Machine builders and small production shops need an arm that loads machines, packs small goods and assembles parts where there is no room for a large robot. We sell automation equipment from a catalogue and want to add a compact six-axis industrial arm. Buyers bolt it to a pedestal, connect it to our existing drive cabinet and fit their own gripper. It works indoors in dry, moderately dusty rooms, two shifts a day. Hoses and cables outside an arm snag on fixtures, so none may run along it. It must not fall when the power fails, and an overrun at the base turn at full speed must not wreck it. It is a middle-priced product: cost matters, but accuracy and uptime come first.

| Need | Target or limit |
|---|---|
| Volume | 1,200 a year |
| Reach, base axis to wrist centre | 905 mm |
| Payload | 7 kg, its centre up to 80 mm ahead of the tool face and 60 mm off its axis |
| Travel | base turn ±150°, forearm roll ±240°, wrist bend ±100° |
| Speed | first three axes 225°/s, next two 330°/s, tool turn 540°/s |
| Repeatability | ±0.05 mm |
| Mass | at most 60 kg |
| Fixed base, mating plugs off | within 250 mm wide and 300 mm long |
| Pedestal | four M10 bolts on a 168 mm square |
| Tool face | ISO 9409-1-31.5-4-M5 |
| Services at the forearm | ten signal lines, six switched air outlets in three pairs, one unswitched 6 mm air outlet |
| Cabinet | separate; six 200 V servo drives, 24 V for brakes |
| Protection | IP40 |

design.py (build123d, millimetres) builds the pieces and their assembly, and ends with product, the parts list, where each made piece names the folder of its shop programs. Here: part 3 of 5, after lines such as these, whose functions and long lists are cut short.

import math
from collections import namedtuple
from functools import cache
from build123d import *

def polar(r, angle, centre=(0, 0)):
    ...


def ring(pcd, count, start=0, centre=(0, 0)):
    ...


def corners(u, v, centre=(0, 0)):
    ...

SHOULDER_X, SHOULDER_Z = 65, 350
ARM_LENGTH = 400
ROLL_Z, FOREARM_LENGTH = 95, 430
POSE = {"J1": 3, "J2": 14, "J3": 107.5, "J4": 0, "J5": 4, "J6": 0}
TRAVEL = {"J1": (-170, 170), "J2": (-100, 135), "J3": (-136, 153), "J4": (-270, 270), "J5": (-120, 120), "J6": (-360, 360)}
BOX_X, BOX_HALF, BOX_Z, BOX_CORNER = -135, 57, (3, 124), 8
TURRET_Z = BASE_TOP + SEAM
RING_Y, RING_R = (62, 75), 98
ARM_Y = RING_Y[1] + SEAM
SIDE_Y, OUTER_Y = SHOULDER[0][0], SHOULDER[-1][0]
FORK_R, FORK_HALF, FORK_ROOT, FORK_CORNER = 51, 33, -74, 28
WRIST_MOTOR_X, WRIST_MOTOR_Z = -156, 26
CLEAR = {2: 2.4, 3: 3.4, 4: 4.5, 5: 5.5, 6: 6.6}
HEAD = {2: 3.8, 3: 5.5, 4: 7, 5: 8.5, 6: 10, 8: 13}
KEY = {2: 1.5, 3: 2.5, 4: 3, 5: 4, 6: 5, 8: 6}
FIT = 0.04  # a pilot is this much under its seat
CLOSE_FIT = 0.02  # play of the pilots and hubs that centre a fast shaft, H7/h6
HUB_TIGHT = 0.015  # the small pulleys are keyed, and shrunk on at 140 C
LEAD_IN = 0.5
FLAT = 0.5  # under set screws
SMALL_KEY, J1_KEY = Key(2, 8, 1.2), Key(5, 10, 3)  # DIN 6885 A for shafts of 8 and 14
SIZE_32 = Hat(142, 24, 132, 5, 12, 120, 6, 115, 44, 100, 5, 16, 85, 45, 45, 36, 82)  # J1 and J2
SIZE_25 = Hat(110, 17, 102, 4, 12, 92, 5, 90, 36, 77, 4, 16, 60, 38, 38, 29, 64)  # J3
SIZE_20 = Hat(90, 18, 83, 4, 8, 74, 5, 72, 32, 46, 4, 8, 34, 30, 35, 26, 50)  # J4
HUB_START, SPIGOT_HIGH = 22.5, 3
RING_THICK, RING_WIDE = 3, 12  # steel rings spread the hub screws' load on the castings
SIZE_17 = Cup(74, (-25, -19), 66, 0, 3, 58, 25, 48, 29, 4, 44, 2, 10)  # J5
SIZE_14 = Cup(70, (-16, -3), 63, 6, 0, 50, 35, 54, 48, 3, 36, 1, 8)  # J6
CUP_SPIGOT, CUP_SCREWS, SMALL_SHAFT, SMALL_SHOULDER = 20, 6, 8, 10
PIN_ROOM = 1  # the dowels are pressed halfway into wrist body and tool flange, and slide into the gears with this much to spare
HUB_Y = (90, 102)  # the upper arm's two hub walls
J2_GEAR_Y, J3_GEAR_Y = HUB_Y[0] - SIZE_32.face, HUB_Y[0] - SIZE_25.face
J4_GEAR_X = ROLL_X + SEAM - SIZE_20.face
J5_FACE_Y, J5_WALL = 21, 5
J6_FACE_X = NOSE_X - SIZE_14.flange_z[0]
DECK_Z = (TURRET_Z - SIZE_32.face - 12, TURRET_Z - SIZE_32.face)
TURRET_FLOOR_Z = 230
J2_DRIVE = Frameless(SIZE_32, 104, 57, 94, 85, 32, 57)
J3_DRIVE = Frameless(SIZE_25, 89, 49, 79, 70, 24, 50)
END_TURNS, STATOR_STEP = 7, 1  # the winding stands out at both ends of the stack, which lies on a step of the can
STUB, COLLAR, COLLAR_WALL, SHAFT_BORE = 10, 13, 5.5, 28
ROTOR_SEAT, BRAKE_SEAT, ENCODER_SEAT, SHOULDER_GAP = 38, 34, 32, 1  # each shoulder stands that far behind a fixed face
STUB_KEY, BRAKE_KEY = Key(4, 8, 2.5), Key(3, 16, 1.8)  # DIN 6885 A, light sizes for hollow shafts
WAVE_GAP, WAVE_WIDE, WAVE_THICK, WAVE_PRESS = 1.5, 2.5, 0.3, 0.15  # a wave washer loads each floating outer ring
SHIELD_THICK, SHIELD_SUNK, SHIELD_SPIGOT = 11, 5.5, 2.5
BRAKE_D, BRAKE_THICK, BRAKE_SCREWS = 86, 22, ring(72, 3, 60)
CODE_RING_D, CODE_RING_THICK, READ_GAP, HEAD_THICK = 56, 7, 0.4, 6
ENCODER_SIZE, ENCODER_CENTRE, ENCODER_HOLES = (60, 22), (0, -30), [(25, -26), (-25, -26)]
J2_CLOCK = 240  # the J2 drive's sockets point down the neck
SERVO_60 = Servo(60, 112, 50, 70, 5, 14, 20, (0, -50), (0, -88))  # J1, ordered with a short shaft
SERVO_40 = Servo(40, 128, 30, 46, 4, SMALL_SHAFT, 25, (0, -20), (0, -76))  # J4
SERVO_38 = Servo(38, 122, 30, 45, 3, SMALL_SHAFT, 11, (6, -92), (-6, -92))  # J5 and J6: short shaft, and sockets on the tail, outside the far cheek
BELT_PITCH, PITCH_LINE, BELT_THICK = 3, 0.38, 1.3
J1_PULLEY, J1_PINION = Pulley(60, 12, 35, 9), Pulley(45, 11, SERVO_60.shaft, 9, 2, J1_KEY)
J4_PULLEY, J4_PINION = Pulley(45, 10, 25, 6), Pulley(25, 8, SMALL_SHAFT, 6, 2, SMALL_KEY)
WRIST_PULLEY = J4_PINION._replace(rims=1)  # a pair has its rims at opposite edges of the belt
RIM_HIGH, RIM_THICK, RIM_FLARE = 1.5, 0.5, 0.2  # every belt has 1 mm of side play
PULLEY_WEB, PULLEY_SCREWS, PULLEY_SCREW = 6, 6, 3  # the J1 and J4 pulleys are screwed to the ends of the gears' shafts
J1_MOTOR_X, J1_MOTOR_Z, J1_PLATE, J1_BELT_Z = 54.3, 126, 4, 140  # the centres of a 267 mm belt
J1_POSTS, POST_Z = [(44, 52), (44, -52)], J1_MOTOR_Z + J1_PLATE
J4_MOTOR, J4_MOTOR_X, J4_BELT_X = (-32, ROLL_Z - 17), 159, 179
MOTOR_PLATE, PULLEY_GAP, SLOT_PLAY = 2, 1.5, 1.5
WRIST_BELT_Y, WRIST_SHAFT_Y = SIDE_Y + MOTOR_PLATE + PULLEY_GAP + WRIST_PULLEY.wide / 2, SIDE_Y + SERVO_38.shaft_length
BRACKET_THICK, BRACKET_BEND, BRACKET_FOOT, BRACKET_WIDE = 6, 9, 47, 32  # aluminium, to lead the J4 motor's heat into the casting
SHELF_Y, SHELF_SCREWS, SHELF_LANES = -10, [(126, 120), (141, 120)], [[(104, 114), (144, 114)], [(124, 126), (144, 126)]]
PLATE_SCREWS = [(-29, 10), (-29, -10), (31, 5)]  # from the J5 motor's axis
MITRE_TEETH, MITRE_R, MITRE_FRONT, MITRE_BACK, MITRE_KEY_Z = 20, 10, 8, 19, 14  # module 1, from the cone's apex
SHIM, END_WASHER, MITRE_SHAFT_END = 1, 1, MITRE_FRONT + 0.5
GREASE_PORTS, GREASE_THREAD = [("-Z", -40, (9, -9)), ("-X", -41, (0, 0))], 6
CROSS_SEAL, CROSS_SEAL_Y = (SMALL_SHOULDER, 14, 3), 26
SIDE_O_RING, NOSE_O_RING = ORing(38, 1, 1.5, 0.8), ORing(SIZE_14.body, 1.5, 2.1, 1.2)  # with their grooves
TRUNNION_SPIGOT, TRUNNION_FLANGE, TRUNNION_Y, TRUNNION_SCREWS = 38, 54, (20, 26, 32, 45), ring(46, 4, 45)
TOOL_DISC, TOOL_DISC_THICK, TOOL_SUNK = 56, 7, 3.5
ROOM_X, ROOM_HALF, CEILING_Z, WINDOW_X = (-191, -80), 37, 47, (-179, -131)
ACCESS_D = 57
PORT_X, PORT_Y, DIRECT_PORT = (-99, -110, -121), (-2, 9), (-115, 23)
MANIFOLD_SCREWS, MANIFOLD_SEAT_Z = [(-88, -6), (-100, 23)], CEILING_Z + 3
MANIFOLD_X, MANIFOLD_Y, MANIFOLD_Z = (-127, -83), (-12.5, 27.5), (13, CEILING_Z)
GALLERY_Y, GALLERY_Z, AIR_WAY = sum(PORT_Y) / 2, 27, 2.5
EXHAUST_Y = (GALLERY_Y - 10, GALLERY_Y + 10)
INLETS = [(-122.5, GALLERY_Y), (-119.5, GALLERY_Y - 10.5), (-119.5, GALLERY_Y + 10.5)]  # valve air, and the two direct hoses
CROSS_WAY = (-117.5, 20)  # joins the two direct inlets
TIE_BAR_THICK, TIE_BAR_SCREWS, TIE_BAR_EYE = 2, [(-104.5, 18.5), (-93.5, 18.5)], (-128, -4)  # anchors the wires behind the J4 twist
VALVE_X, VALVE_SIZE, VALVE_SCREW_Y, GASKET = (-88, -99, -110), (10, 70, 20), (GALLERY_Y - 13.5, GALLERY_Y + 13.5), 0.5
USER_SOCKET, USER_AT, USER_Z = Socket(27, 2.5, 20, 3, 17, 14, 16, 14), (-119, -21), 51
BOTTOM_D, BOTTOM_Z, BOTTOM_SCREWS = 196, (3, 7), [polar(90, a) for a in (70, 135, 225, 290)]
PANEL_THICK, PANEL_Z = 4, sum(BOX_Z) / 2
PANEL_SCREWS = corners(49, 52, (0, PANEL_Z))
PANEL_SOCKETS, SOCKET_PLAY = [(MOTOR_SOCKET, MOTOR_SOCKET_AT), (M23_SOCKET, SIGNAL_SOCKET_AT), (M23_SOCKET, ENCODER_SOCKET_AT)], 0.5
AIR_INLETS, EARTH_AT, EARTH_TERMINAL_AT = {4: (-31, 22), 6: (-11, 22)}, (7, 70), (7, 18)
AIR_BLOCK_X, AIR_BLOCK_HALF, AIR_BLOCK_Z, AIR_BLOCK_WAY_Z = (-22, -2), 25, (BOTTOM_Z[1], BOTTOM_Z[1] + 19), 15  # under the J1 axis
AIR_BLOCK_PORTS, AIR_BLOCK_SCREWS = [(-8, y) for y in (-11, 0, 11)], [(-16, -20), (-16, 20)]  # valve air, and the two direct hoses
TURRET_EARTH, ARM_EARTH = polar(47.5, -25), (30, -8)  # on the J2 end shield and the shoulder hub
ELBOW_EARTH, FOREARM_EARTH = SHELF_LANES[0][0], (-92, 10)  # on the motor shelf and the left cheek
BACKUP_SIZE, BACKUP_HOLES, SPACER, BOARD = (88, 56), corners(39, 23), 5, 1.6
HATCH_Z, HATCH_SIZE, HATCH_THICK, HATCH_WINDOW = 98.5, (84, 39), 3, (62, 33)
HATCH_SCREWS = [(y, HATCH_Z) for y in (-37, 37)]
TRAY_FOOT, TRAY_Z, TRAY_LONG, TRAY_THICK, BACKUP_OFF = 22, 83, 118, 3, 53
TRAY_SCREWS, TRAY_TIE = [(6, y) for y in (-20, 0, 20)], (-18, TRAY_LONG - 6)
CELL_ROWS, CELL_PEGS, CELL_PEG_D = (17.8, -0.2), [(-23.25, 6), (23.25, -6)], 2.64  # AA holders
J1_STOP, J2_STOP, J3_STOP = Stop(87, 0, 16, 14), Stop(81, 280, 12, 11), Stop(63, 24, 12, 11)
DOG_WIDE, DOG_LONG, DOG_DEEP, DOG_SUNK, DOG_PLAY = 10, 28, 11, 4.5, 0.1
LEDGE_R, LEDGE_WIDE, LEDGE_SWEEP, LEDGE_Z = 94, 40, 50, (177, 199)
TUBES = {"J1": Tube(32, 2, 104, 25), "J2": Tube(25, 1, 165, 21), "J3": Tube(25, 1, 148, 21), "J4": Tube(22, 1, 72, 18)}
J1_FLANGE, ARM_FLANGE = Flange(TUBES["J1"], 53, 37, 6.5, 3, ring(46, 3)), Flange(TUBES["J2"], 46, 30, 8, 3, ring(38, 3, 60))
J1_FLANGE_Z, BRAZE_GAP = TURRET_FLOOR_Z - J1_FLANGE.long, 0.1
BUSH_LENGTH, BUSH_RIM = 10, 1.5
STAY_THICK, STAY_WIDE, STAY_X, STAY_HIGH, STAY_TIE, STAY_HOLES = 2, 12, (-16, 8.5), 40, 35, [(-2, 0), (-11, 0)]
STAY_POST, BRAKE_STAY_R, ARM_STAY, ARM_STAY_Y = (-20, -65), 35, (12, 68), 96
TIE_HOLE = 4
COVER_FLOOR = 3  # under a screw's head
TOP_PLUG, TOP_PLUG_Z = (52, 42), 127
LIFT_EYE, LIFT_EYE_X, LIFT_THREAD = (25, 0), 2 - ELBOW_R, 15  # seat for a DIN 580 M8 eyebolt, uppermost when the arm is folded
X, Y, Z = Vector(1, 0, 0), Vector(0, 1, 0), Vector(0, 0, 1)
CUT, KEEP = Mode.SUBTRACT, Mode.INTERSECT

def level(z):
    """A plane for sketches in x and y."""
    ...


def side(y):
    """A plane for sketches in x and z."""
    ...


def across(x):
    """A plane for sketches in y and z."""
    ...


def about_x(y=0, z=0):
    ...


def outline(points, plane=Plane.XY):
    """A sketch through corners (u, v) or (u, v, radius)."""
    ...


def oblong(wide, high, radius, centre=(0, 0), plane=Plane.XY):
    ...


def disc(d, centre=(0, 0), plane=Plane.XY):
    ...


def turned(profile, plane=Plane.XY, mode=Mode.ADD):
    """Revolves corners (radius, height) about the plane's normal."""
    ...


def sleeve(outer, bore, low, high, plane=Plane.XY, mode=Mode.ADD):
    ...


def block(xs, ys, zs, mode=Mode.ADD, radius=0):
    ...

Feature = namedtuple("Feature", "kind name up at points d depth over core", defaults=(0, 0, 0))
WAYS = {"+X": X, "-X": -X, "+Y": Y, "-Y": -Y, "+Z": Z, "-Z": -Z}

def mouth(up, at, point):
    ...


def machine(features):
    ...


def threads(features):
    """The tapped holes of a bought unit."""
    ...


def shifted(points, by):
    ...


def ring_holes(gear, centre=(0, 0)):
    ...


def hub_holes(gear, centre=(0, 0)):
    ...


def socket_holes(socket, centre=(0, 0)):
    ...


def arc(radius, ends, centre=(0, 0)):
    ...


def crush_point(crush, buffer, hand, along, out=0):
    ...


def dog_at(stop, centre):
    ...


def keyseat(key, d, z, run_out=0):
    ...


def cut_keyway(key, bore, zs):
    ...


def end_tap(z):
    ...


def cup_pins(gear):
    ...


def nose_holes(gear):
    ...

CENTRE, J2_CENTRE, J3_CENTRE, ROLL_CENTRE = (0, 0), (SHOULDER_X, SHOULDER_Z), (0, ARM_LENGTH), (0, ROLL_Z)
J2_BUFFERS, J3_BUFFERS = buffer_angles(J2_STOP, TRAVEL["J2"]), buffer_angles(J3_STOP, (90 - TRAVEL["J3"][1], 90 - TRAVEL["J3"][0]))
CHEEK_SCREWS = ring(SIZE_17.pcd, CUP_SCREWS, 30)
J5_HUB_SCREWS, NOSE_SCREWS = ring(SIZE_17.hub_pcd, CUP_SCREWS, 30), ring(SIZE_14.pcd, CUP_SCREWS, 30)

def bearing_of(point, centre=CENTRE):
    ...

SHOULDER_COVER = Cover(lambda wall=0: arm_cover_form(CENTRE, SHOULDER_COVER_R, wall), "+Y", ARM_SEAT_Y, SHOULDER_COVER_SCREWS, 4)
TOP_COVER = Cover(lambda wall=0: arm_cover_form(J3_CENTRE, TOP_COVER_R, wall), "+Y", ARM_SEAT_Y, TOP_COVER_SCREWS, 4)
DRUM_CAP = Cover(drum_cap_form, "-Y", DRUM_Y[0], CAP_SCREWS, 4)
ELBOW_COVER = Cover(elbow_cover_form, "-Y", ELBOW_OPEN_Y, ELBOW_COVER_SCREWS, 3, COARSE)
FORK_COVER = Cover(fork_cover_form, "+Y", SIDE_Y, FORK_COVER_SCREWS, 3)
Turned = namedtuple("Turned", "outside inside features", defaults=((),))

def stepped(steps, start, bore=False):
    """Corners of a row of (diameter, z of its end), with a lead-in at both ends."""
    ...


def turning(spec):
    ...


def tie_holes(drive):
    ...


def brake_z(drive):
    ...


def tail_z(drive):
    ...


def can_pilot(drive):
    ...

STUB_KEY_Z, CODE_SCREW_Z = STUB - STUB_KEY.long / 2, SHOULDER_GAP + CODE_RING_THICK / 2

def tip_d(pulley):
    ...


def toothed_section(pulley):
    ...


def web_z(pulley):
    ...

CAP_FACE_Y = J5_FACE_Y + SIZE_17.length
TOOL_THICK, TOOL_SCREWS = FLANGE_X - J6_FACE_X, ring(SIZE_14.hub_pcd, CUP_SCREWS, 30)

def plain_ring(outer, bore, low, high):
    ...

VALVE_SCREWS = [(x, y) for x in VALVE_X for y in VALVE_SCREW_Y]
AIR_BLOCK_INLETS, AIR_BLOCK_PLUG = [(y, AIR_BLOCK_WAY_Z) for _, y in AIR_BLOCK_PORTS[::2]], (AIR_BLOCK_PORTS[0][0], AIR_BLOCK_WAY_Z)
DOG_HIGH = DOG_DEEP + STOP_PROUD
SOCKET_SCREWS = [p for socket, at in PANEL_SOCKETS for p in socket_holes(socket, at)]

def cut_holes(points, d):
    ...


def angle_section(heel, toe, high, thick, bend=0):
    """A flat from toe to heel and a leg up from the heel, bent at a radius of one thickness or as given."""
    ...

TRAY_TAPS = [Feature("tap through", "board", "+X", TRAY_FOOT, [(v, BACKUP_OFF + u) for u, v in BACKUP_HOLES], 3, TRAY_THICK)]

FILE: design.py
TRAY_EYES = ring(10, 2, 0, TRAY_TIE)
HATCH_TAPS = [Feature("tap through", "tray", "+Z", HATCH_THICK, [(y, TRAY_Z + TRAY_FOOT - x) for x, y in TRAY_SCREWS], 3, HATCH_THICK)]


def make_battery_tray():
    with BuildPart() as piece:
        extrude(outline(angle_section(TRAY_FOOT, 0, TRAY_LONG, TRAY_THICK), side(0)), BACKUP_SIZE[1] / 2, both=True)
        machine([Feature("drill", "screws", "+Z", TRAY_THICK, TRAY_SCREWS, CLEAR[3], TRAY_THICK), Feature("drill", "tie", "+X", TRAY_FOOT, TRAY_EYES, TIE_HOLE, TRAY_THICK), *TRAY_TAPS])
    return piece.part


def make_battery_hatch():
    with BuildPart() as piece:
        with BuildSketch():
            with Locations((0, HATCH_Z)):
                RectangleRounded(*HATCH_SIZE, 5)
            cut_holes(HATCH_SCREWS, CLEAR[3])
        extrude(amount=HATCH_THICK)
        machine(HATCH_TAPS)
    return piece.part


def make_tie_bar():
    (x, z), (front, top), half = TIE_BAR_EYE, TIE_BAR_SCREWS[1], 5
    blank = outline([(front + half, top + half, 3), (x - half, top + half, 8), (x - half, z - half, 4), (x + half, z - half, 4), (x + half, top - half, 3), (front + half, top - half, 3)])
    with BuildPart() as piece:
        with BuildSketch():
            add(blank)
            cut_holes(TIE_BAR_SCREWS, CLEAR[3])
            cut_holes([TIE_BAR_EYE], TIE_HOLE)
        extrude(amount=TIE_BAR_THICK)
    return piece.part


TIE_SLOT, TIE_SLOT_Z = (5.5, 2.5), STAY_TIE - 6


def make_cable_stay():
    with BuildPart() as piece:
        extrude(outline(angle_section(STAY_X[1] + STAY_THICK, STAY_X[0], STAY_HIGH, STAY_THICK), side(0)), STAY_WIDE / 2, both=True)
        with BuildSketch(across(STAY_X[1])):
            with Locations((0, TIE_SLOT_Z)):
                Rectangle(*TIE_SLOT)
        extrude(amount=STAY_THICK, mode=CUT)
        with Locations(STAY_HOLES):
            Hole(CLEAR[3] / 2)
    return piece.part


# ---------------------------------------------------------------- Board
BOARD_CORNER, BOARD_HOLE = 3, 3.2
ENCODER_HEADERS = {"J2": (1, 2), "J3": (3, 4, 5, 6)}  # the axes on each header
CONTROLLER_NETS = ["+5V", "GND", *(f"SD{axis}{pole}" for axis in range(6, 0, -1) for pole in "+-"), "SHIELD"]  # in this order the pairs' tracks don't cross


def encoder_nets(axis):
    return ["+5V", "GND", f"SD{axis}+", f"SD{axis}-", "VBAT", "SHIELD"]


def make_backup_board():
    with BuildPart() as piece:
        with BuildSketch():
            RectangleRounded(*BACKUP_SIZE, BOARD_CORNER)
            cut_holes(BACKUP_HOLES, BOARD_HOLE)
            cut_holes([p for y in CELL_ROWS for p in shifted(CELL_PEGS, (0, y))], CELL_PEG_D)
        extrude(amount=BOARD)
    return piece.part


# ---------------------------------------------------------------- Bought units, by their catalogue outlines
PLAY = 0.04  # a side, between parts of a unit that turn on each other
LIP = 0.3  # a seal presses this far onto its hub


def race(r, z, high):
    """The V of a crossed roller bearing, from below."""
    return [(r, z - high), (r + high, z), (r, z + high)]


def back_taps(drive):
    return [Feature("tap through", "tie screws", "-Z", -drive.gear.back, tie_holes(drive), 4, drive.gear.back + 2)] if drive else []


def hub_taps(gear):
    return [Feature("tap through", "hub screws", "+Z", gear.face, hub_holes(gear), gear.hub_screw, 12.5)]


def make_gear_housing(gear, drive=None):
    r, shaft, pilot = gear.hub / 2 + PLAY, gear.nose / 2 + PLAY, (gear.pilot - FIT) / 2
    with BuildPart() as piece:
        turned([(shaft, -gear.back), (shaft, 2), (r, 2), *race(r, gear.thick / 2 - 0.5, 2.5), (r, gear.thick - 4), (r + 2.5, gear.thick - 4), (r + 2.5, gear.thick),
                (gear.ring / 2, gear.thick), (gear.ring / 2, 0), (pilot, 0), (pilot, -gear.back)])
        if drive:
            sleeve(can_pilot(drive) - CLOSE_FIT, can_pilot(drive) - 6, -gear.back - SPIGOT_HIGH, -gear.back)
        machine([Feature("drill", "ring screws", "+Z", gear.thick, ring_holes(gear), CLEAR[gear.screw], gear.thick), *back_taps(drive)])
    return piece.part

def make_gear_seal(gear):
    return plain_ring(gear.hub + 2 * PLAY + 5, gear.hub - 2 * LIP, gear.thick - 4, gear.thick)


def make_flexspline(gear):
    r = gear.cup / 2
    with BuildPart() as piece:
        turned([(gear.hub / 2, 2), (gear.hub / 2, 3), (r, 3), (r, gear.face - 12), (r - 0.8, gear.face - 12), (r - 0.8, 2)])
    return piece.part


def make_circular_spline(gear):
    r, teeth, shaft, spigot = gear.hub / 2, gear.cup / 2 + PLAY, gear.shaft / 2 + PLAY, (gear.spigot - FIT) / 2
    with BuildPart() as piece:
        turned([(teeth + 2, 4), (r, 4), *race(r, gear.thick / 2 - 0.5, 2.5), (r, gear.face), (spigot, gear.face), (spigot, gear.face + SPIGOT_HIGH), (shaft, gear.face + SPIGOT_HIGH),
                (shaft, gear.face - 11.5), (teeth, gear.face - 11.5), (teeth, gear.face - 21), (teeth + 2, gear.face - 21)])
        machine(hub_taps(gear))
    return piece.part


def make_wave_generator(gear, low, high, features):
    with BuildPart() as piece:
        sleeve(gear.shaft, gear.bore, 0, high)
        sleeve(gear.nose, gear.bore, low, 2 + PLAY)
        sleeve(gear.nose + 6, gear.bore, 2 + PLAY, gear.face - 11.5 - PLAY)
        sleeve(gear.cup - 1.6 - 2 * PLAY, gear.bore, gear.face - 20, gear.face - 12.5)
        machine(features)
    return piece.part


def make_keyed_wave_generator(gear):
    return make_wave_generator(gear, -gear.back - STUB, gear.face + 2, [keyseat(STUB_KEY, gear.nose, -gear.back - STUB_KEY_Z, STUB_KEY.wide)])


J1_NOSE_Z, J4_NOSE_Z = TURRET_Z - J1_BELT_Z - web_z(J1_PULLEY), J4_BELT_X + web_z(J4_PULLEY) - J4_GEAR_X
J1_NOSE_TAPS = [Feature("tap through", "pulley screws", "+Z", J1_NOSE_Z, nose_holes(SIZE_32), PULLEY_SCREW, 8)]
J4_NOSE_TAPS = [Feature("tap through", "pulley screws", "-Z", J4_NOSE_Z, nose_holes(SIZE_20), PULLEY_SCREW, 8)]


def cup_taps(gear):
    return [Feature("tap through", "output screws", "+Z", 0, ring(gear.hub_pcd, CUP_SCREWS, 30), gear.hub_screw, 8.2)]


def make_cup_housing(gear):
    low, high = gear.flange_z
    top, r = (high if low > -gear.length else -1), gear.hub / 2 + PLAY
    holes, own_screw = ring(gear.pcd, CUP_SCREWS, 30), make_screw("ISO4762", 3, 10)
    with BuildPart() as piece:
        turned([(0, low), (gear.flange / 2, low), (gear.flange / 2, high, 0.6), (0, high)])
        sleeve(gear.body - FIT, 0, -gear.length, top)
        turned([(0, -gear.length), (SMALL_SHOULDER / 2 + PLAY, -gear.length), (SMALL_SHOULDER / 2 + PLAY, 3 - gear.length), (gear.cup / 2 + PLAY, 3 - gear.length),
                (gear.cup / 2 + PLAY, -9.5), (r, -9.5), *race(r, -6, 1.5), (r, 0), (0, 0)], mode=CUT)
        machine([Feature("drill", "flange screws", "+Z", high, holes, CLEAR[3], high - low)])
        if gear.sunk:
            machine([Feature("counterbore", "screw heads", "-Z", low, holes, 6, gear.sunk)])
        if gear.own_screws:  # they hold the unit's bearing ring to its spline, between the flange screws
            with Locations(level(high)), PolarLocations(gear.pcd / 2, gear.own_screws):
                add(own_screw)
    return piece.part


def make_cup_output(gear):
    r, cup, spigot = gear.hub / 2, gear.cup / 2, (CUP_SPIGOT - FIT) / 2
    with BuildPart() as piece:
        turned([(0, -9), (cup - 0.6, -9), (cup - 0.6, 4 - gear.length), (cup, 4 - gear.length), (cup, -9), (r, -9), *race(r, -6, 1.5), (r, 0), (spigot, 0), (spigot, SPIGOT_HIGH), (0, SPIGOT_HIGH)])
        machine([*cup_taps(gear), Feature("drill", "dowels", "+Z", 0, cup_pins(gear), gear.hub_screw + CLOSE_FIT, gear.pin_long / 2 + PIN_ROOM)])
    return piece.part


# Input shafts of the cup units, machined to order: diameter, and z of the shoulder, the key and the end
J5_INPUT = (SMALL_SHAFT, *(J5_FACE_Y - y for y in (WRIST_BELT_Y - WRIST_PULLEY.wide / 2, WRIST_BELT_Y, WRIST_SHAFT_Y)))
J6_INPUT = (SMALL_SHAFT - CLOSE_FIT, *(x - J6_FACE_X for x in (MITRE_BACK + SHIM, MITRE_KEY_Z, MITRE_SHAFT_END)))
J6_INPUT_TAPS = [end_tap(J6_INPUT[-1])]


def make_cup_wave_generator(gear, d, shoulder, key_z, end, taps=()):
    with BuildPart() as piece:
        sleeve(d, 0, end, shoulder)
        sleeve(SMALL_SHOULDER, 0, shoulder, -10)
        sleeve(SMALL_SHAFT + 5, 0, 3 + PLAY - gear.length, -9 - PLAY)
        sleeve(gear.cup - 1.2 - 2 * PLAY, 0, 4 - gear.length, 10 - gear.length)
        chamfer(piece.edges().sort_by(Axis.Z)[0], LEAD_IN)
        machine([keyseat(SMALL_KEY, SMALL_SHAFT, key_z), *taps])
    return piece.part


def servo_taps(servo):
    return [Feature("tap through", "flange screws", "+Z", 0, ring(servo.pcd, 4, 45), servo.screw, 2 * servo.screw + 1)]


def servo_rotor(servo, play=0):
    """Shaft, magnets, brake disc and encoder disc."""
    shaft, long = servo.shaft / 2 + play, servo.length
    points = [(0, servo.shaft_length), (shaft, servo.shaft_length)]
    for r, start, end in ((0.25, 0.12, 0.5), (0.36, 0.66, 0.69), (0.3, 0.88, 0.9)):
        r, start, end = round(r * servo.frame) + play, play - round(start * long), -play - round(end * long)
        points += [(shaft, start), (r, start), (r, end), (shaft, end)]
    return [*points[:-1], (0, points[-1][1])]


def make_servo(servo):
    half, cut = servo.frame / 2, servo.frame / 6
    with BuildPart() as piece:
        extrude(oblong(servo.frame, servo.frame, 2), 2 * servo.screw + 1, dir=-Z)
        body = [(a * u, b * v) for a, b in corners(1, 1) for u, v in [(half, half - cut), (half - cut, half)][::a * b]]
        extrude(outline(body), servo.length, dir=-Z)
        sleeve(servo.pilot, 0, 0, MOTOR_PLATE)
        turned(servo_rotor(servo, PLAY), mode=CUT)
        machine(servo_taps(servo))
    return piece.part


def make_servo_shaft(servo, key, key_z):
    with BuildPart() as piece:
        turned(servo_rotor(servo))
        chamfer(piece.edges().sort_by(Axis.Z)[-1], LEAD_IN)
        machine([keyseat(key, servo.shaft, key_z)])
    return piece.part


def stator_socket_z(drive):
    return COLLAR + drive.stack - 4.5


def make_stator(drive):
    with BuildPart() as piece:
        sleeve(drive.stator - FIT, drive.gap, COLLAR, COLLAR + drive.stack)
        sleeve(drive.stator - 5, drive.gap + 3, COLLAR - END_TURNS, COLLAR + drive.stack + END_TURNS)
        block((drive.stator / 2 - 3, drive.can / 2 - 0.5), (-5, 5), (stator_socket_z(drive) - 4.5, COLLAR + drive.stack))
    return piece.part


def make_rotor(drive):
    return plain_ring(drive.gap - 1, ROTOR_SEAT, COLLAR, COLLAR + drive.stack)


BRAKE_TAPS = [Feature("tap through", "encoder head and stay", "+Z", BRAKE_THICK, [(v, -u) for u, v in ENCODER_HOLES + shifted(STAY_HOLES, (0, BRAKE_STAY_R))], 3, 8)]


def make_brake():
    with BuildPart() as piece:
        sleeve(BRAKE_D, 45, 0, BRAKE_THICK)
        sleeve(65, 0, 3.8, 7.2, mode=CUT)
        machine([Feature("counterbore", "screw heads", "+Z", BRAKE_THICK, BRAKE_SCREWS, 6, 3), Feature("drill", "screws", "+Z", BRAKE_THICK, BRAKE_SCREWS, CLEAR[3], BRAKE_THICK), *BRAKE_TAPS])
    return piece.part


def make_brake_disc():
    hub = (SHOULDER_GAP, SHOULDER_GAP + BRAKE_THICK - 0.2)
    with BuildPart() as piece:
        sleeve(42, BRAKE_SEAT, *hub)
        sleeve(63, 40, 4, 7)
        cut_keyway(BRAKE_KEY, BRAKE_SEAT, hub)
    return piece.part


CODE_RING_TAPS = [Feature("tap through", "set screw", "+X", CODE_RING_D / 2, [(0, CODE_SCREW_Z)], 3, (CODE_RING_D - ENCODER_SEAT) / 2 + 1)]
HEAD_Z = SHOULDER_GAP + CODE_RING_THICK + READ_GAP


def make_code_ring():
    with BuildPart() as piece:
        sleeve(CODE_RING_D, ENCODER_SEAT, SHOULDER_GAP, SHOULDER_GAP + CODE_RING_THICK)
        machine(CODE_RING_TAPS)
    return piece.part


def make_encoder_head():
    with BuildPart() as piece:
        extrude(oblong(*ENCODER_SIZE, 3, ENCODER_CENTRE, level(HEAD_Z)), HEAD_THICK)
        for p in ENCODER_HOLES:
            extrude(disc(7, p), HEAD_Z)
        machine([Feature("drill", "screws", "-Z", 0, ENCODER_HOLES, CLEAR[3], HEAD_Z + HEAD_THICK)])
    return piece.part


def make_key(key):
    with BuildPart() as piece:
        with BuildSketch():
            SlotOverall(key.long, key.wide, rotation=90)
        extrude(amount=key.wide)
    return piece.part


def make_wave_washer(bearing):
    """Three waves, a little higher than their gap from z = 0."""
    swing, middle = (WAVE_GAP - WAVE_THICK) / 2 + WAVE_PRESS, (WAVE_GAP - WAVE_THICK) / 2
    rim = lambda d: Edge.make_spline([Vector(*p, middle + swing * math.cos(k * math.pi / 4)) for k, p in enumerate(ring(d, 24))], periodic=True, parameters=list(range(25)))
    outer = bearing[1] - 0.5
    with BuildPart() as piece:
        extrude(Face.make_surface_from_curves(rim(outer), rim(outer - 2 * WAVE_WIDE)), WAVE_THICK, dir=Z)
    return piece.part


def make_flanged_pulley(pulley):
    tip, bore, half = tip_d(pulley) / 2, (pulley.bore - HUB_TIGHT) / 2, pulley.wide / 2
    rim = [(0, half), (tip + RIM_HIGH, half), (tip + RIM_HIGH, half - RIM_THICK + RIM_FLARE), (tip + 0.1, half - RIM_THICK), (0, half - RIM_THICK)]
    with BuildPart() as piece:
        extrude(toothed_section(pulley), half, both=True)
        for hand in (-1, 1)[:pulley.rims]:
            turned([(r, hand * z) for r, z in rim])
        Hole(bore)
        cut_keyway(pulley.key, pulley.bore, (-half, half))
    return piece.part


def make_buffer(stop):
    return plain_ring(stop.groove - 0.1, 0, 0, stop.deep - 1)


def make_inner_ring(bearing):
    bore, outer, wide = bearing
    with BuildPart() as piece:
        turned([(bore / 2, 0), (r := bore / 2 + (outer - bore) / 6, 0), *race(r, wide / 2, 1), (r, wide), (bore / 2, wide)])
    return piece.part


def make_outer_ring(bearing):
    bore, outer, wide = bearing
    with BuildPart() as piece:
        turned([(outer / 2, 0, 0.3), (r := bore / 2 + (outer - bore) / 6 + PLAY, 0), *race(r, wide / 2, 1), (r, wide), (outer / 2, wide, 0.3)])
    return piece.part


def make_mitre_gear():
    """z = 0 is the cone's apex."""
    flank = [(0.84, 5.7), (0.92, 5.2), (1, 4.15), (1.07, 3), (1.15, 1.6)]  # radius over height, half the tooth's angle
    tooth = [(r, -a) for r, a in flank] + flank[::-1]
    with BuildPart() as piece:
        loft([Face(Wire.make_polygon([(*polar(r * z, 360 * k / MITRE_TEETH + a), z) for k in range(MITRE_TEETH) for r, a in tooth])) for z in (6, 12)], ruled=True)
        turned([(0, MITRE_FRONT), (6, MITRE_FRONT), (7.7, 6.3), (MITRE_R + 1, MITRE_R - 1), (8, 12), (0, 12)], mode=KEEP)
        sleeve(16, 0, 11, MITRE_BACK)
        sleeve(SMALL_SHAFT, 0, 0, MITRE_BACK, mode=CUT)
        cut_keyway(SMALL_KEY, SMALL_SHAFT, (0, MITRE_BACK))
    return piece.part


def make_o_ring(seal):
    with BuildPart() as piece:
        Torus((seal.bore + seal.cord) / 2, seal.cord / 2)
    return piece.part


def make_shaft_seal():
    """Its lip points to the grease, at z = 0."""
    shaft, outer, wide = CROSS_SEAL[0] / 2, (CROSS_SEAL[1] + 2 * FIT) / 2, CROSS_SEAL[2]
    with BuildPart() as piece:
        turned([(outer, 0), (outer, wide), (shaft + 0.4, wide), (shaft - LIP / 2, 0.6), (shaft + 0.4, 0.4), (shaft + 0.9, wide - 0.8), (outer - 0.7, wide - 0.8), (outer - 0.7, 0)])
    return piece.part


def belt_loop(r0, r1, span):
    angle = math.degrees(math.acos((r0 - r1) / span))
    driven = Edge.make_three_point_arc(*(polar(r0, a) for a in (angle, 180, -angle)))
    driver = Edge.make_three_point_arc(*(polar(r1, a, (span, 0)) for a in (-angle, 0, angle)))
    return Face(Wire([driven, Edge.make_line(driven @ 1, driver @ 0), driver, Edge.make_line(driver @ 1, driven @ 0)]))


def make_belt(driven, driver, span):
    """Round the driven pulley at the origin and the motor's on +x."""
    r0, r1 = tip_d(driven) / 2, tip_d(driver) / 2
    with BuildPart() as piece:
        extrude(belt_loop(r0 + BELT_THICK, r1 + BELT_THICK, span), driven.belt / 2, both=True)
        extrude(belt_loop(r0, r1, span), driven.belt / 2, both=True, mode=CUT)
    return piece.part


def make_guide_bush(joint):
    tube = TUBES[joint]
    with BuildPart() as piece:
        sleeve(tube.d - 2 * tube.wall + 2 * FIT, tube.bore, -BUSH_LENGTH, 0)
        sleeve(tube.d + 2, tube.bore, 0, BUSH_RIM)
    return piece.part


def socket_taps(socket):
    return [Feature("tap through", "screws", "+Z", socket.thick, socket_holes(socket), socket.screw, socket.thick)]


def make_socket(socket, tapped=True):
    with BuildPart() as piece:
        extrude(oblong(socket.flange, socket.flange, 3), socket.thick)
        sleeve(socket.tail, 0, -socket.deep, 0)
        sleeve(socket.barrel, socket.barrel - 3, 0, socket.high)
        machine(socket_taps(socket) if tapped else [Feature("drill", "screws", "+Z", socket.thick, socket_holes(socket), CLEAR[socket.screw], socket.thick)])
    return piece.part


def make_socket_cap():
    r, top = USER_SOCKET.barrel / 2, USER_SOCKET.high
    with BuildPart() as piece:
        turned([(0, top), (r - 0.05, top), (r - 0.05, 6), (r + 3, 6), (r + 3, top + 3, 1.5), (0, top + 3)])
    return piece.part


FITTING_HIGH, FITTING_STUD = 11, 4


def make_fitting(hose):
    """Push-in fitting with an M5 stud under z = 0."""
    with BuildPart() as piece:
        turned([(1.25, -FITTING_STUD), (2.5, -FITTING_STUD), (2.5, 0), (hose / 2 + 2, 0), (hose / 2 + 2, FITTING_HIGH, 0.6), (hose / 2, FITTING_HIGH), (hose / 2, 1), (1.25, 1)])
    return piece.part


HOSE, ELBOW_HIGH, ELBOW_LONG, SWIVEL_D, SWIVEL_LONG = 4, 12, 7, 10, 22


def make_elbow_fitting():
    """A banjo elbow on an M5 stud under z = 0, tightened from its top, with an M5 port toward -x."""
    with BuildPart() as piece:
        sleeve(5, 0, -FITTING_STUD, 0)
        sleeve(7, 0, 0, ELBOW_HIGH + 6)
        extrude(oblong(8, 8, 1, (0, ELBOW_HIGH), across(4)), ELBOW_LONG + 4, dir=-X)
        sleeve(AIR_WAY, 0, -FITTING_STUD, ELBOW_HIGH, mode=CUT)
        sleeve(5, 0, -ELBOW_LONG, 1.5, about_x(0, ELBOW_HIGH), CUT)
        with BuildSketch(level(ELBOW_HIGH + 6)):
            RegularPolygon(KEY[4] / 2, 6, major_radius=False)
        extrude(amount=-2, mode=CUT)
    return piece.part


def make_air_swivel():
    """A ball-bearing rotary push-in fitting on an M5 stud under z = 0: the hose turns freely about its own axis."""
    r = SWIVEL_D / 2
    with BuildPart() as piece:
        with BuildSketch():
            RegularPolygon(r - 1, 6, major_radius=False)
        extrude(amount=4)
        turned([(0, -FITTING_STUD), (2.5, -FITTING_STUD), (2.5, 4), (r, 4), (r, 12), (r - 1, 12), (r - 1, SWIVEL_LONG, 0.6), (0, SWIVEL_LONG)])
        sleeve(AIR_WAY, 0, -FITTING_STUD, 10, mode=CUT)
        sleeve(HOSE, 0, 10, SWIVEL_LONG, mode=CUT)
    return piece.part


def make_silencer():
    with BuildPart() as piece:
        turned([(1.5, -FITTING_STUD), (2.5, -FITTING_STUD), (2.5, 0), (3.5, 0), (3.5, 2, 0.5), (0, 2), (0, 0.5), (1.5, 0.5)])
    return piece.part


UNION_DEEP = 14


def make_bulkhead_union(hose):
    with BuildPart() as piece:
        with BuildSketch():
            RegularPolygon(hose / 2 + 5, 6, major_radius=False)
        extrude(amount=4)
        sleeve(hose + 6, 0, -UNION_DEEP, 11)
        sleeve(hose, 0, -UNION_DEEP, 11, mode=CUT)
    return piece.part


def make_union_nut(hose):
    with BuildPart() as piece:
        with BuildSketch():
            RegularPolygon(hose / 2 + 5, 6, major_radius=False)
            Circle(hose / 2 + 3, mode=CUT)
        extrude(amount=4)
    return piece.part


VALVE_PORTS, VALVE_HOLES = [(0, y) for y in (*EXHAUST_Y, *PORT_Y, GALLERY_Y)], [(0, y) for y in VALVE_SCREW_Y]


def make_valve():
    """A sub-base valve with five ports, and both coils at its -y end."""
    wide, long, high = VALVE_SIZE
    with BuildPart() as piece:
        extrude(oblong(wide, long, 1), high, dir=-Z)
        machine([Feature("drill", "screws", "+Z", 0, VALVE_HOLES, CLEAR[2], high), Feature("blind", "ports", "+Z", 0, VALVE_PORTS, AIR_WAY, 5)])
    return piece.part


def make_valve_gasket():
    with BuildPart() as piece:
        with BuildSketch():
            with Locations((0, GALLERY_Y)):
                RectangleRounded(VALVE_SIZE[0] - 2, VALVE_SCREW_Y[1] - VALVE_SCREW_Y[0] + 4.5, 2)
            cut_holes(VALVE_PORTS, AIR_WAY)
            cut_holes(VALVE_HOLES, CLEAR[2])
        extrude(amount=1.2 * GASKET)
    return piece.part


def make_access_plug():
    r, wall = ACCESS_D / 2, ROOM_X[1] - FORK_ROOT - 0.3
    with BuildPart() as piece:
        turned([(0, -0.5), (r - 1.5, -0.5), (r - 1.5, wall - 2.2), (r - 0.7, wall - 2.2), (r + 0.7, wall), (r - 0.2, wall), (r - 0.2, 0), (r + 1.5, 0), (r + 1.5, 1), (0, 1)])
    return piece.part


def make_dowel(d, length):
    return turning(Turned(stepped([(d, length)], 0), None))


@cache
def make_screw(standard, d, length):
    r, head = d / 2, HEAD[d] / 2
    tip = [(0, -length), (0.76 * r, -length), (r, 0.12 * d - length), (r, 0)]
    top, key, crown = {"ISO4762": (d, KEY[d], [(head, 0), (head, d, d / 10)]),
                       "ISO7380": (0.55 * d, KEY[d] - 0.5, [(0.95 * d, 0), (0.95 * d, 0.1 * d), (0.75 * d, 0.38 * d), (0.42 * d, 0.55 * d)]),
                       "ISO4026": (0, r, [])}[standard]
    with BuildPart() as piece:
        turned([*tip, *crown, (0, top)])
        with BuildSketch(level(top)):
            RegularPolygon(key / 2, 6, major_radius=False)
        extrude(amount=-0.35 * d if standard == "ISO7380" else -0.53 * d, mode=CUT)
    return piece.part


BASE = Rot(0, 0, -90)
TURRET = BASE * Rot(0, 0, POSE["J1"])
ARM = TURRET * Pos(SHOULDER_X, 0, SHOULDER_Z) * Rot(0, POSE["J2"], 0)
ELBOW = ARM * Pos(0, 0, ARM_LENGTH) * Rot(0, POSE["J3"] - 90, 0)
FOREARM = ELBOW * Pos(FOREARM_LENGTH, 0, ROLL_Z) * Rot(POSE["J4"], 0, 0)
WRIST = FOREARM * Rot(0, POSE["J5"], 0)
TOOL = WRIST * Rot(POSE["J6"], 0, 0)
FLIP = Rot(180, 0, 0)
CHEEKS = [FOREARM, FOREARM * FLIP]  # the J5 belt's side, and the J6 belt's


def on(frame, up, at, points=(CENTRE,)):
    return [frame * mouth(up, at, p).location for p in points]


def cup_place(frame, up, floor, crush, *behind):
    head, rim = (mouth(up, floor + sum(WAYS[up]) * crush.d / 2, crush_point(crush, *behind, s * crush.long / 2)).origin for s in (-1, 1))
    return frame * Plane(head, x_dir=WAYS[up], z_dir=rim - head).location


def key_place(frame, key, d, z=0):
    return on(frame, "+X", d / 2 - key.sunk, [(0, z)])[0]


def lift(z):
    return Pos(0, 0, z)


J1_RING, J1_HUB = (frame * lift(TURRET_Z) * FLIP for frame in (TURRET, BASE))
J2_RING = on(TURRET, "+Y", J2_GEAR_Y, [J2_CENTRE])[0] * Rot(0, 0, -J2_CLOCK)
J3_RING = on(ELBOW, "+Y", J3_GEAR_Y)[0] * Rot(0, 0, -90)
[J2_HUB], [J3_HUB] = on(ARM, "+Y", J2_GEAR_Y), on(ARM, "+Y", J3_GEAR_Y, [J3_CENTRE])
[J4_RING], [J4_HUB] = on(ELBOW, "+X", J4_GEAR_X, [ROLL_CENTRE]), on(FOREARM, "+X", J4_GEAR_X - FOREARM_LENGTH)
[J5_RING], [J5_HUB] = on(FOREARM, "-Y", J5_FACE_Y), on(WRIST, "-Y", J5_FACE_Y)
[J6_RING], [J6_HUB] = on(WRIST, "+X", J6_FACE_X), on(TOOL, "+X", J6_FACE_X)
[CROSS], [CHEEK] = on(WRIST, "-Y", 0), on(FOREARM, "-Y", 0)
J2_MOTOR, J3_MOTOR = J2_RING * lift(-SIZE_32.back) * FLIP, J3_RING * lift(-SIZE_25.back) * FLIP
DRIVES = [(J2_MOTOR, J2_DRIVE), (J3_MOTOR, J3_DRIVE)]
TAILS = [frame * lift(tail_z(drive)) * Rot(0, 0, -90) for frame, drive in DRIVES]
BRAKE_BACKS = [frame * lift(tail_z(drive)) for frame, drive in DRIVES]
REAR_SEATS = [frame * lift(drive.length + SHOULDER_GAP) for frame, drive in DRIVES]
J1_SERVO = BASE * Pos(J1_MOTOR_X, 0, J1_MOTOR_Z) * Rot(0, 0, -90)
J4_SERVO = on(ELBOW, "+X", J4_MOTOR_X, [J4_MOTOR])[0] * Rot(0, 0, 90)
J5_SERVO, J6_SERVO = WRIST_SERVOS = [on(frame, "+Y", SIDE_Y, [(WRIST_MOTOR_X, -WRIST_MOTOR_Z)])[0] for frame in CHEEKS]
J1_WHEEL, J1_MOTOR_WHEEL = BASE * lift(J1_BELT_Z), J1_SERVO * lift(J1_BELT_Z - J1_MOTOR_Z)
[J4_WHEEL], J4_MOTOR_WHEEL = on(ELBOW, "+X", J4_BELT_X, [ROLL_CENTRE]), J4_SERVO * lift(J4_BELT_X - J4_MOTOR_X)
REARWARD, HALF_TOOTH = Rot(0, 0, 180), Rot(0, 0, 180 / MITRE_TEETH)  # the wrist pulleys' keys lie between the belts' strands
WRIST_WHEELS = [*(servo * lift(WRIST_BELT_Y - SIDE_Y) for servo in WRIST_SERVOS), *(on(frame, "-Y", WRIST_BELT_Y)[0] * REARWARD for frame in (FOREARM, WRIST * FLIP))]
WRIST_BELTS = [on(frame, "-Y", WRIST_BELT_Y)[0] * Rot(0, 0, bearing_of((WRIST_MOTOR_X, -WRIST_MOTOR_Z))) for frame in CHEEKS]
J4_BELT = J4_WHEEL * Rot(0, 0, bearing_of(J4_MOTOR, ROLL_CENTRE))
MITRES = [CROSS * REARWARD, on(WRIST, "+X", 0)[0] * HALF_TOOTH]
SMALL_KEYS = [*(key_place(wheel, SMALL_KEY, SMALL_SHAFT) for wheel in (*WRIST_WHEELS, J4_MOTOR_WHEEL)), *(key_place(mitre, SMALL_KEY, SMALL_SHAFT, MITRE_KEY_Z) for mitre in MITRES)]
J4_SPAN, WRIST_SPAN = math.dist(J4_MOTOR, ROLL_CENTRE), math.hypot(WRIST_MOTOR_X, WRIST_MOTOR_Z)
TUBE_SEATS = {"J1": on(TURRET, "-Z", J1_FLANGE_Z)[0], "J2": on(ARM, "+Y", HUB_Y[1])[0], "J3": on(ARM, "+Y", HUB_Y[1], [J3_CENTRE])[0], "J4": on(FOREARM, "+X", ROOM_X[0])[0]}
TUBE_ENDS = {joint: seat * lift(RING_THICK) for joint, seat in TUBE_SEATS.items()} | {"J1": TURRET * lift(TURRET_FLOOR_Z)}
TUBE_TIPS = {joint: end * lift(-TUBES[joint].length) * FLIP for joint, end in TUBE_ENDS.items()}
TUBE_FLANGES = {"J1": "J1 tube flange-1", "J2": "Arm tube flange-1", "J3": "Arm tube flange-2", "J4": "J4 tube flange-1"}
GUIDE_BUSHES = {"J1": {"J1 guide bush-1": 1, "J1 guide bush-2": -1}, "J2": {"Arm guide bush-1": 1, "Arm guide bush-3": -1},
                "J3": {"Arm guide bush-2": 1, "Arm guide bush-4": -1}, "J4": {"J4 guide bush-1": 1, "J4 guide bush-2": -1}}
DOGS = [on(frame, "+Y", RING_Y[1] - DOG_DEEP, [dog_at(stop, centre)])[0] * Rot(0, 0, 90 - stop.angle) for frame, stop, centre in ((TURRET, J2_STOP, J2_CENTRE), (ELBOW, J3_STOP, CENTRE))]
ARM_BUFFERS = [p for stop, ends, centre in ((J2_STOP, J2_BUFFERS, CENTRE), (J3_STOP, J3_BUFFERS, J3_CENTRE)) for p in on(ARM, "-Y", ARM_Y + stop.deep, arc(stop.radius, ends, centre)[::2])]
STOP_FLOOR_Z = LEDGE_Z[1] - J1_STOP.deep
STAYS = [on(BASE, "-Z", POST_Z, [STAY_POST])[0] * Rot(0, 0, 90) * Pos(-sum(u for u, _ in STAY_HOLES) / 2, 0),
         TAILS[0] * Pos(0, BRAKE_STAY_R), *on(ARM, "+Y", ARM_STAY_Y, [ARM_STAY]), TAILS[1] * Pos(0, BRAKE_STAY_R)]
PANEL_X = BOX_X - PANEL_THICK
DRAWER = on(BASE, "+X", PANEL_X, [(0, TRAY_Z + TRAY_FOOT)])[0] * Rot(0, 0, -90)
[BACKUP] = on(BASE, "+Z", TRAY_Z + TRAY_THICK, [(PANEL_X + BACKUP_OFF, 0)])
# The panel's sockets go in from behind, wired and tested with the harness, and are screwed from outside.
MOTOR_INLET, SIGNAL_INLET, ENCODER_INLET = (on(BASE, "-X", BOX_X + socket.thick, [at])[0] for socket, at in PANEL_SOCKETS)
[USER_OUTLET] = on(FOREARM, "+Z", USER_Z, [USER_AT])
AIR_ELBOWS, BLOCK_INLETS = on(FOREARM, "-Z", MANIFOLD_Z[0], INLETS), on(BASE, "-X", AIR_BLOCK_X[0], AIR_BLOCK_INLETS)
SWIVELS = [*on(BASE, "+Z", AIR_BLOCK_Z[1], AIR_BLOCK_PORTS), *(on(elbow, "-X", -ELBOW_LONG, [(0, ELBOW_HIGH)])[0] for elbow in AIR_ELBOWS)]
SIDE_O_RINGS = [CROSS * lift(z) for z in (SIDE_O_RING.deep / 2 - J5_FACE_Y, TRUNNION_Y[1] - SIDE_O_RING.deep / 2)]
VALVES = on(FOREARM, "+Z", MANIFOLD_Z[0] - GASKET, [(x, 0) for x in VALVE_X])
EARTHS = [*on(BASE, "+X", BOX_X, [EARTH_AT]), *on(J2_MOTOR, "+Z", brake_z(J2_DRIVE), [TURRET_EARTH]), *on(ARM, "+Y", HUB_Y[1], [ARM_EARTH]),
          *on(ELBOW, "-Y", SHELF_Y, [ELBOW_EARTH]), *on(FOREARM, "+Y", SIDE_Y, [FOREARM_EARTH]), *on(BASE, "-X", PANEL_X, [EARTH_TERMINAL_AT])]
WASHER = 0.8


def cover_seats(frame, cover):
    return on(frame, cover.up, cover.at + COVER_FLOOR * sum(WAYS[cover.up]), cover.screws)


def ring_seats(frame, gear):
    return on(frame, "+Z", gear.thick, ring_holes(gear))


# name: standard, diameter, length, places. Gear screws on steel are class 12.9, and those on bare aluminium are tightened as 8.8.
# All but cover and earth screws go in with threadlocker.
CAP, BUTTON, GRUB = "ISO4762", "ISO7380", "ISO4026"
SCREWS = {
    "J1 ring screw": (CAP, 5, 35, ring_seats(J1_RING, SIZE_32)),
    "J2 ring screw": (CAP, 5, 35, ring_seats(J2_RING, SIZE_32)),
    "J3 ring screw": (CAP, 4, 25, ring_seats(J3_RING, SIZE_25)),
    "J4 ring screw": (CAP, 4, 25, ring_seats(J4_RING, SIZE_20)),
    "J5 ring screw": (CAP, 3, 10, on(FOREARM, "+Y", CAP_FACE_Y - SIZE_17.sunk, CHEEK_SCREWS)),
    "J6 ring screw": (CAP, 3, 20, on(J6_RING, "+Z", SIZE_14.flange_z[1], NOSE_SCREWS)),
    "J1 hub screw": (CAP, 5, 25, on(BASE, "-Z", DECK_Z[0] - RING_THICK, hub_holes(SIZE_32))),
    "J2 hub screw": (CAP, 5, 25, on(ARM, "+Y", HUB_Y[1] + RING_THICK, hub_holes(SIZE_32))),
    "J3 hub screw": (CAP, 4, 25, on(ARM, "+Y", HUB_Y[1] + RING_THICK, hub_holes(SIZE_25, J3_CENTRE))),
    "J4 hub screw": (CAP, 4, 25, on(FOREARM, "+X", ROOM_X[0] + RING_THICK, hub_holes(SIZE_20))),
    "J5 hub screw": (CAP, 4, 12, on(WRIST, "-Y", J5_FACE_Y - J5_WALL, J5_HUB_SCREWS)),
    "Tool flange screw": (CAP, 3, 10, on(J6_HUB, "+Z", TOOL_DISC_THICK - TOOL_SUNK, TOOL_SCREWS)),
    "Trunnion screw": (CAP, 3, 8, on(CROSS, "+Z", TRUNNION_Y[2] - 3, TRUNNION_SCREWS)),
    "Bearing cap screw": (CAP, 3, 10, on(CHEEK, "+Z", CAP_FACE_Y - SIZE_17.sunk, CHEEK_SCREWS)),
    "J2 tie screw": (CAP, 4, 70, on(J2_MOTOR, "+Z", brake_z(J2_DRIVE) - SHIELD_SUNK, tie_holes(J2_DRIVE))),
    "J3 tie screw": (CAP, 4, 60, on(J3_MOTOR, "+Z", brake_z(J3_DRIVE) - SHIELD_SUNK, tie_holes(J3_DRIVE))),
    "Brake screw": (CAP, 3, 25, [p for frame, drive in DRIVES for p in on(frame, "+Z", tail_z(drive) - 3, BRAKE_SCREWS)]),
    "Code ring set screw": (GRUB, 3, 6, [on(back, "+X", ENCODER_SEAT / 2 - FLAT + 6, [(0, CODE_SCREW_Z)])[0] for back in BRAKE_BACKS]),
    "Encoder screw": (CAP, 3, 20, [p for tail in TAILS for p in on(tail, "+Z", HEAD_Z + HEAD_THICK, ENCODER_HOLES)]),
    "J1 tube screw": (BUTTON, 3, 8, on(TUBE_SEATS["J1"], "+Z", RING_THICK, J1_FLANGE.holes)),
    "Arm tube screw": (CAP, 3, 10, [p for joint in ("J2", "J3") for p in on(TUBE_SEATS[joint], "+Z", RING_THICK, ARM_FLANGE.holes)]),

    "J1 pulley screw": (CAP, 3, 12, on(J1_WHEEL, "-Z", -J1_PULLEY.wide / 2, nose_holes(SIZE_32))),
    "J4 pulley screw": (CAP, 3, 12, on(J4_WHEEL, "-Z", -J4_PULLEY.wide / 2, nose_holes(SIZE_20))),
    "Mitre end screw": (BUTTON, 3, 8, [on(mitre, "-Z", MITRE_FRONT - END_WASHER)[0] for mitre in MITRES]),
    "Grease plug": (GRUB, GREASE_THREAD, 8, [on(WRIST, up, at, [port])[0] for up, at, port in GREASE_PORTS]),  # with thread sealant
    "J1 motor screw": (BUTTON, 5, 12, on(J1_SERVO, "+Z", J1_PLATE, ring(SERVO_60.pcd, 4, 45))),
    "J1 plate screw": (CAP, 6, 16, on(BASE, "-Z", J1_MOTOR_Z, J1_POSTS)),
    "J4 motor screw": (BUTTON, 4, 12, on(J4_SERVO, "+Z", BRACKET_THICK, ring(SERVO_40.pcd, 4, 45))),
    "Wrist motor screw": (BUTTON, 3, 8, [p for servo in WRIST_SERVOS for p in on(servo, "+Z", MOTOR_PLATE, ring(SERVO_38.pcd, 4, 45))]),
    "J4 bracket screw": (CAP, 5, 16, on(ELBOW, "-Y", SHELF_Y - BRACKET_THICK, SHELF_SCREWS)),
    "Wrist plate screw": (BUTTON, 3, 8, [p for frame in CHEEKS for p in on(frame, "+Y", SIDE_Y + MOTOR_PLATE, shifted(PLATE_SCREWS, (WRIST_MOTOR_X, -WRIST_MOTOR_Z)))]),
    "Stay screw": (CAP, 3, 6, [p for stay in STAYS for p in on(stay, "+Z", STAY_THICK, STAY_HOLES)]),
    "Board screw": (CAP, 3, 10, on(BACKUP, "+Z", SPACER + BOARD, BACKUP_HOLES)),
    "Valve screw": (CAP, 2, 25, on(FOREARM, "-Z", MANIFOLD_Z[0] - GASKET - VALVE_SIZE[2], VALVE_SCREWS)),
    "User socket screw": (BUTTON, 3, 6, on(USER_OUTLET, "+Z", USER_SOCKET.thick, socket_holes(USER_SOCKET))),
    "Socket screw": (BUTTON, 3, 8, on(BASE, "-X", PANEL_X, SOCKET_SCREWS)),
    "Hatch screw": (BUTTON, 3, 8, on(BASE, "-X", PANEL_X - HATCH_THICK, HATCH_SCREWS)),
    "Earth screw": (CAP, 4, 6, [seat * lift(WASHER) for seat in (EARTHS[0], *EARTHS[4:])]),
    "Earth bonding screw": (CAP, 4, 8, [seat * lift(WASHER) for seat in EARTHS[1:4]]),
    "Tray screw": (CAP, 3, 6, on(DRAWER, "+Z", TRAY_THICK, TRAY_SCREWS)),
    "Air block screw": (CAP, 4, 25, on(BASE, "+Z", AIR_BLOCK_Z[1], AIR_BLOCK_SCREWS)),
    "Tie bar screw": (BUTTON, 3, 6, on(FOREARM, "-Y", MANIFOLD_Y[0] - TIE_BAR_THICK, TIE_BAR_SCREWS)),
    "Manifold screw": (CAP, 3, 8, on(FOREARM, "+Z", MANIFOLD_SEAT_Z, MANIFOLD_SCREWS)),
    "Gallery plug": (GRUB, 4, 4, [*on(FOREARM, "-X", MANIFOLD_X[0], [(GALLERY_Y, GALLERY_Z)]), *on(FOREARM, "+Y", MANIFOLD_Y[1], [CROSS_WAY]),
                                  *on(BASE, "+Y", AIR_BLOCK_HALF, [AIR_BLOCK_PLUG])]),  # with thread sealant
    "Panel screw": (BUTTON, 4, 10, on(BASE, "-X", PANEL_X, PANEL_SCREWS)),
    "Bottom plate screw": (BUTTON, 4, 10, on(BASE, "-Z", BOTTOM_Z[0], BOTTOM_SCREWS)),
    "Dog screw": (CAP, 4, 25, [dog * lift(DOG_HIGH - DOG_SUNK) for dog in DOGS]),
    "Drum cap screw": (CAP, 4, 10, cover_seats(TURRET, DRUM_CAP)),
    "Shoulder cover screw": (CAP, 4, 10, cover_seats(ARM, SHOULDER_COVER)),
    "Top cover screw": (CAP, 4, 10, cover_seats(ARM, TOP_COVER)),
    "Elbow cover screw": (CAP, 3, 8, cover_seats(ELBOW, ELBOW_COVER)),
    "Fork cover screw": (CAP, 3, 8, [p for frame in CHEEKS for p in cover_seats(frame, FORK_COVER)]),
    "Plug screw": (CAP, 5, 6, on(ELBOW, "+Z", TOP_PLUG_Z, [TOP_PLUG])),
    "Eyebolt plug": (GRUB, 8, 10, on(ELBOW, "-X", LIFT_EYE_X, [LIFT_EYE])),
}


def screws(name):
    *size, places = SCREWS[name]
    return [place * make_screw(*size) for place in places]


def copies(piece, places):
    return [place * piece for place in places]


def point(frame, x=0, y=0, z=0):
    return [round(v, 3) for v in (frame * Pos(x, y, z)).position]


def way(frame, x=0, y=0, z=0):
    return [round(v, 6) for v in ((frame * Pos(x, y, z)).position - frame.position).normalized()]


def each(name, *numbers):
    """Copies by their numbers, or all of a kind of screw."""
    return [f"{name}-{k}" for k in numbers or range(1, len(SCREWS[name][3]) + 1)]


def batch(name, size, k):
    """The k-th set of so many copies."""
    return each(name, *range(size * (k - 1) + 1, size * k + 1))


def put(names, frame, x=0, y=0, z=0):
    """A step of assembly: the copies come from that far away, in the frame's coordinates."""
    return {"put": [names] if isinstance(names, str) else names, "from": way(frame, x, y, z), "travel": math.hypot(x, y, z)}


def lead(name, frame, *moves):
    return {"put": [name], "path": [[v * math.hypot(*move) for v in way(frame, *move)] for move in moves]}


def group(name, first, *steps):
    return {"group": name, "steps": [{"put": [first] if isinstance(first, str) else first}, *steps]}


def hat_parts(joint):
    return [f"{joint} {part}-1" for part in ("gear housing", "gear seal", "flexspline", "circular spline", "wave generator")]


def cup_parts(joint):
    return [f"{joint} {part}-1" for part in ("gear housing", "flexspline", "wave generator")]


def stay_steps(k):
    return [put(f"Cable stay-{k}", STAYS[k - 1], z=140), put(batch("Stay screw", 2, k), STAYS[k - 1], z=140)]


def stay_parts(k):
    return [f"Cable stay-{k}", *batch("Stay screw", 2, k)]


def earth_steps(k, screw):
    return [put(name, EARTHS[k - 1], z=110) for name in (f"Earth washer-{k}", screw)]


def tube_groups(joint):
    end = TUBE_ENDS[joint]
    return [group(f"{joint} tube", f"{joint} cable tube-1", put(TUBE_FLANGES[joint], end, z=20)),
            group(f"{joint} cable way", f"@{joint} tube", *(put(bush, end, z=20 * hand) for bush, hand in GUIDE_BUSHES[joint].items()))]


def tube_parts(joint):
    return [f"{joint} cable tube-1", TUBE_FLANGES[joint], *GUIDE_BUSHES[joint]]


def frameless_group(joint, k):
    frame = DRIVES[k - 1][0]
    rear, aside = lambda *names: put(list(names), frame, z=120), lambda name: put(name, frame, x=25)
    return group(f"{joint} drive", hat_parts(joint), rear(f"Shaft key-{k}"), rear(f"{joint} rotor shaft-1"), rear(f"{joint} rotor-1"), rear(f"{joint} motor can-1"),
                 rear(f"{joint} stator-1"), rear(f"Rear bearing inner-{k}", f"Rear bearing outer-{k}"), rear(f"Rear wave washer-{k}"), rear(f"{joint} end shield-1"),
                 rear(*each(f"{joint} tie screw")), aside(f"Brake key-{k}"), rear(f"Brake-{k}", f"Brake disc-{k}"), rear(*batch("Brake screw", 3, k)),
                 rear(f"Code ring-{k}"), aside(f"Code ring set screw-{k}"))


def encoder_steps(k):
    return [put(names, TAILS[k - 1], z=90) for names in (f"Encoder head-{k}", batch("Encoder screw", 2, k))]


def dog_steps(k):
    return [put(f"{name}-{k}", DOGS[k - 1], z=40) for name in ("Stop dog", "Dog screw")]


def frameless_fixed(joint, k):
    return [*hat_parts(joint)[:3], *each(f"{joint} ring screw"), f"{joint} motor can-1", f"{joint} stator-1", f"{joint} end shield-1", *each(f"{joint} tie screw"), f"Rear bearing outer-{k}",
            f"Rear wave washer-{k}", f"Brake-{k}", *batch("Brake screw", 3, k), f"Encoder head-{k}", *batch("Encoder screw", 2, k), f"Stop dog-{k}", f"Dog screw-{k}"]


def frameless_rotor(joint, k):
    return [f"{joint} wave generator-1", f"{joint} rotor shaft-1", f"{joint} rotor-1",
            *(f"{name}-{k}" for name in ("Shaft key", "Rear bearing inner", "Brake key", "Brake disc", "Code ring", "Code ring set screw"))]


def motor_group(joint, plate, key, servo, belt, span):
    """The belt's wide end goes over the pinion's rims; with the motor it then slides onto the plain pulley."""
    return group(f"{joint} motor set", [f"{joint} motor-1", f"{joint} motor shaft-1"], put(plate, servo, z=60), put(each(f"{joint} motor screw"), servo, z=30),
                 put(key, servo, x=25), put(f"{joint} motor pulley-1", servo, z=30), lead(f"{joint} belt-1", belt, (span, 0, 0), (0, 0, 25)))


def servo_group(k):
    frame = WRIST_SERVOS[k - 1]
    return group(f"J{k + 4} motor set", [f"Wrist motor-{k}", f"Wrist motor shaft-{k}"], put(f"Wrist motor plate-{k}", frame, z=50), put(batch("Wrist motor screw", 4, k), frame, z=20),
                 *pulley_steps(k, 20))


def pulley_steps(k, travel):
    return [put(f"Hub key-{k}", WRIST_WHEELS[k - 1], x=8), put(f"Wrist pulley-{k}", WRIST_WHEELS[k - 1], z=travel)]


def pulley_parts(k):
    return [f"Wrist pulley-{k}", f"Hub key-{k}"]


def mitre_parts(k):
    return [f"Shim-{k}", f"Hub key-{k + 5}", f"Mitre gear-{k}", f"Mitre end washer-{k}", f"Mitre end screw-{k}"]


def mitre_steps(k):
    shim, key, *rest = mitre_parts(k)
    return [put(shim, MITRES[k - 1], z=-20), put(key, MITRES[k - 1], x=8), *(put(name, MITRES[k - 1], z=-20) for name in rest)]


def hinge(name, parent, child, frame, axis=(0, 0, 1)):
    limits = {"range": [end - POSE[name] for end in TRAVEL[name]]} if name in TRAVEL else {}
    return {"name": name, "type": "hinge", "on": parent, "moves": child, "at": point(frame), "axis": way(frame, *axis), **limits}


def made(material, finish, *names):
    return {name: {"folder": name.lower().replace(" ", "_"), "material": material, "finish": finish} for name in names}


def bought(name, finish, grams, material="steel", taps=()):
    return {"bought": name, "finish": finish, "material": material, "grams": grams, **({"threads": threads(taps)} if taps else {})}


def hat_pieces(joint, gear, size, ratio, grams, drive=None, nose=()):
    name = f"hollow-shaft strain wave reducer with crossed roller bearing, SHG-{size}-{ratio}-2UH type"
    part = lambda share, *rest: bought(name, "steel", round(share * grams), "steel", *rest)
    return {f"{joint} gear housing": part(0.43, back_taps(drive)), f"{joint} flexspline": part(0.02), f"{joint} circular spline": part(0.4, hub_taps(gear)),
            f"{joint} wave generator": part(0.15, nose), f"{joint} gear seal": bought(name, "black rubber", 4, "rubber NBR")}


def cup_pieces(joint, gear, model, grams, finish, nose=()):
    name = f"strain wave reducer with crossed roller bearing and sealed, keyed input shaft, {model}"
    return {f"{joint} gear housing": bought(name, finish, round(0.6 * grams)), f"{joint} flexspline": bought(name, finish, round(0.26 * grams), taps=cup_taps(gear)),
            f"{joint} wave generator": bought(name, "steel", round(0.14 * grams), taps=nose)}


def belt_piece(driven, driver, span):
    teeth = round((driven.teeth + driver.teeth) / 2 + (2 * span + (tip_d(driven) - tip_d(driver)) ** 2 / 4 / span) / BELT_PITCH)
    return bought(f"toothed belt {teeth * BELT_PITCH}-3M-{driven.belt}", "black rubber", round(teeth * driven.belt / 130), "rubber CR")


def pulley_piece(pulley, grams):
    return bought(f"hobbed timing pulley {pulley.teeth}-3M-{pulley.belt}, bore {pulley.bore} P7 with keyway, {('one flange', 'two flanges')[pulley.rims - 1]}", "aluminium", grams, "aluminium")


def bush_piece(tube):
    outer = tube.d - 2 * tube.wall
    return bought(f"flanged acetal bush {outer:g} x {tube.bore:g}", "white plastic", round(1 + (outer ** 2 - tube.bore ** 2) / 100), "acetal (POM)")


def key_piece(key):
    return bought(f"parallel key DIN 6885 A {key.wide}x{key.wide}x{key.long}", "steel", round(key.wide ** 2 * key.long / 135, 1))


def wave_piece(bearing):
    return {**bought(f"wave washer for a {bearing[1]} mm bearing seat", "steel", round(bearing[1] / 58, 1), "spring steel"), "flexible": True}
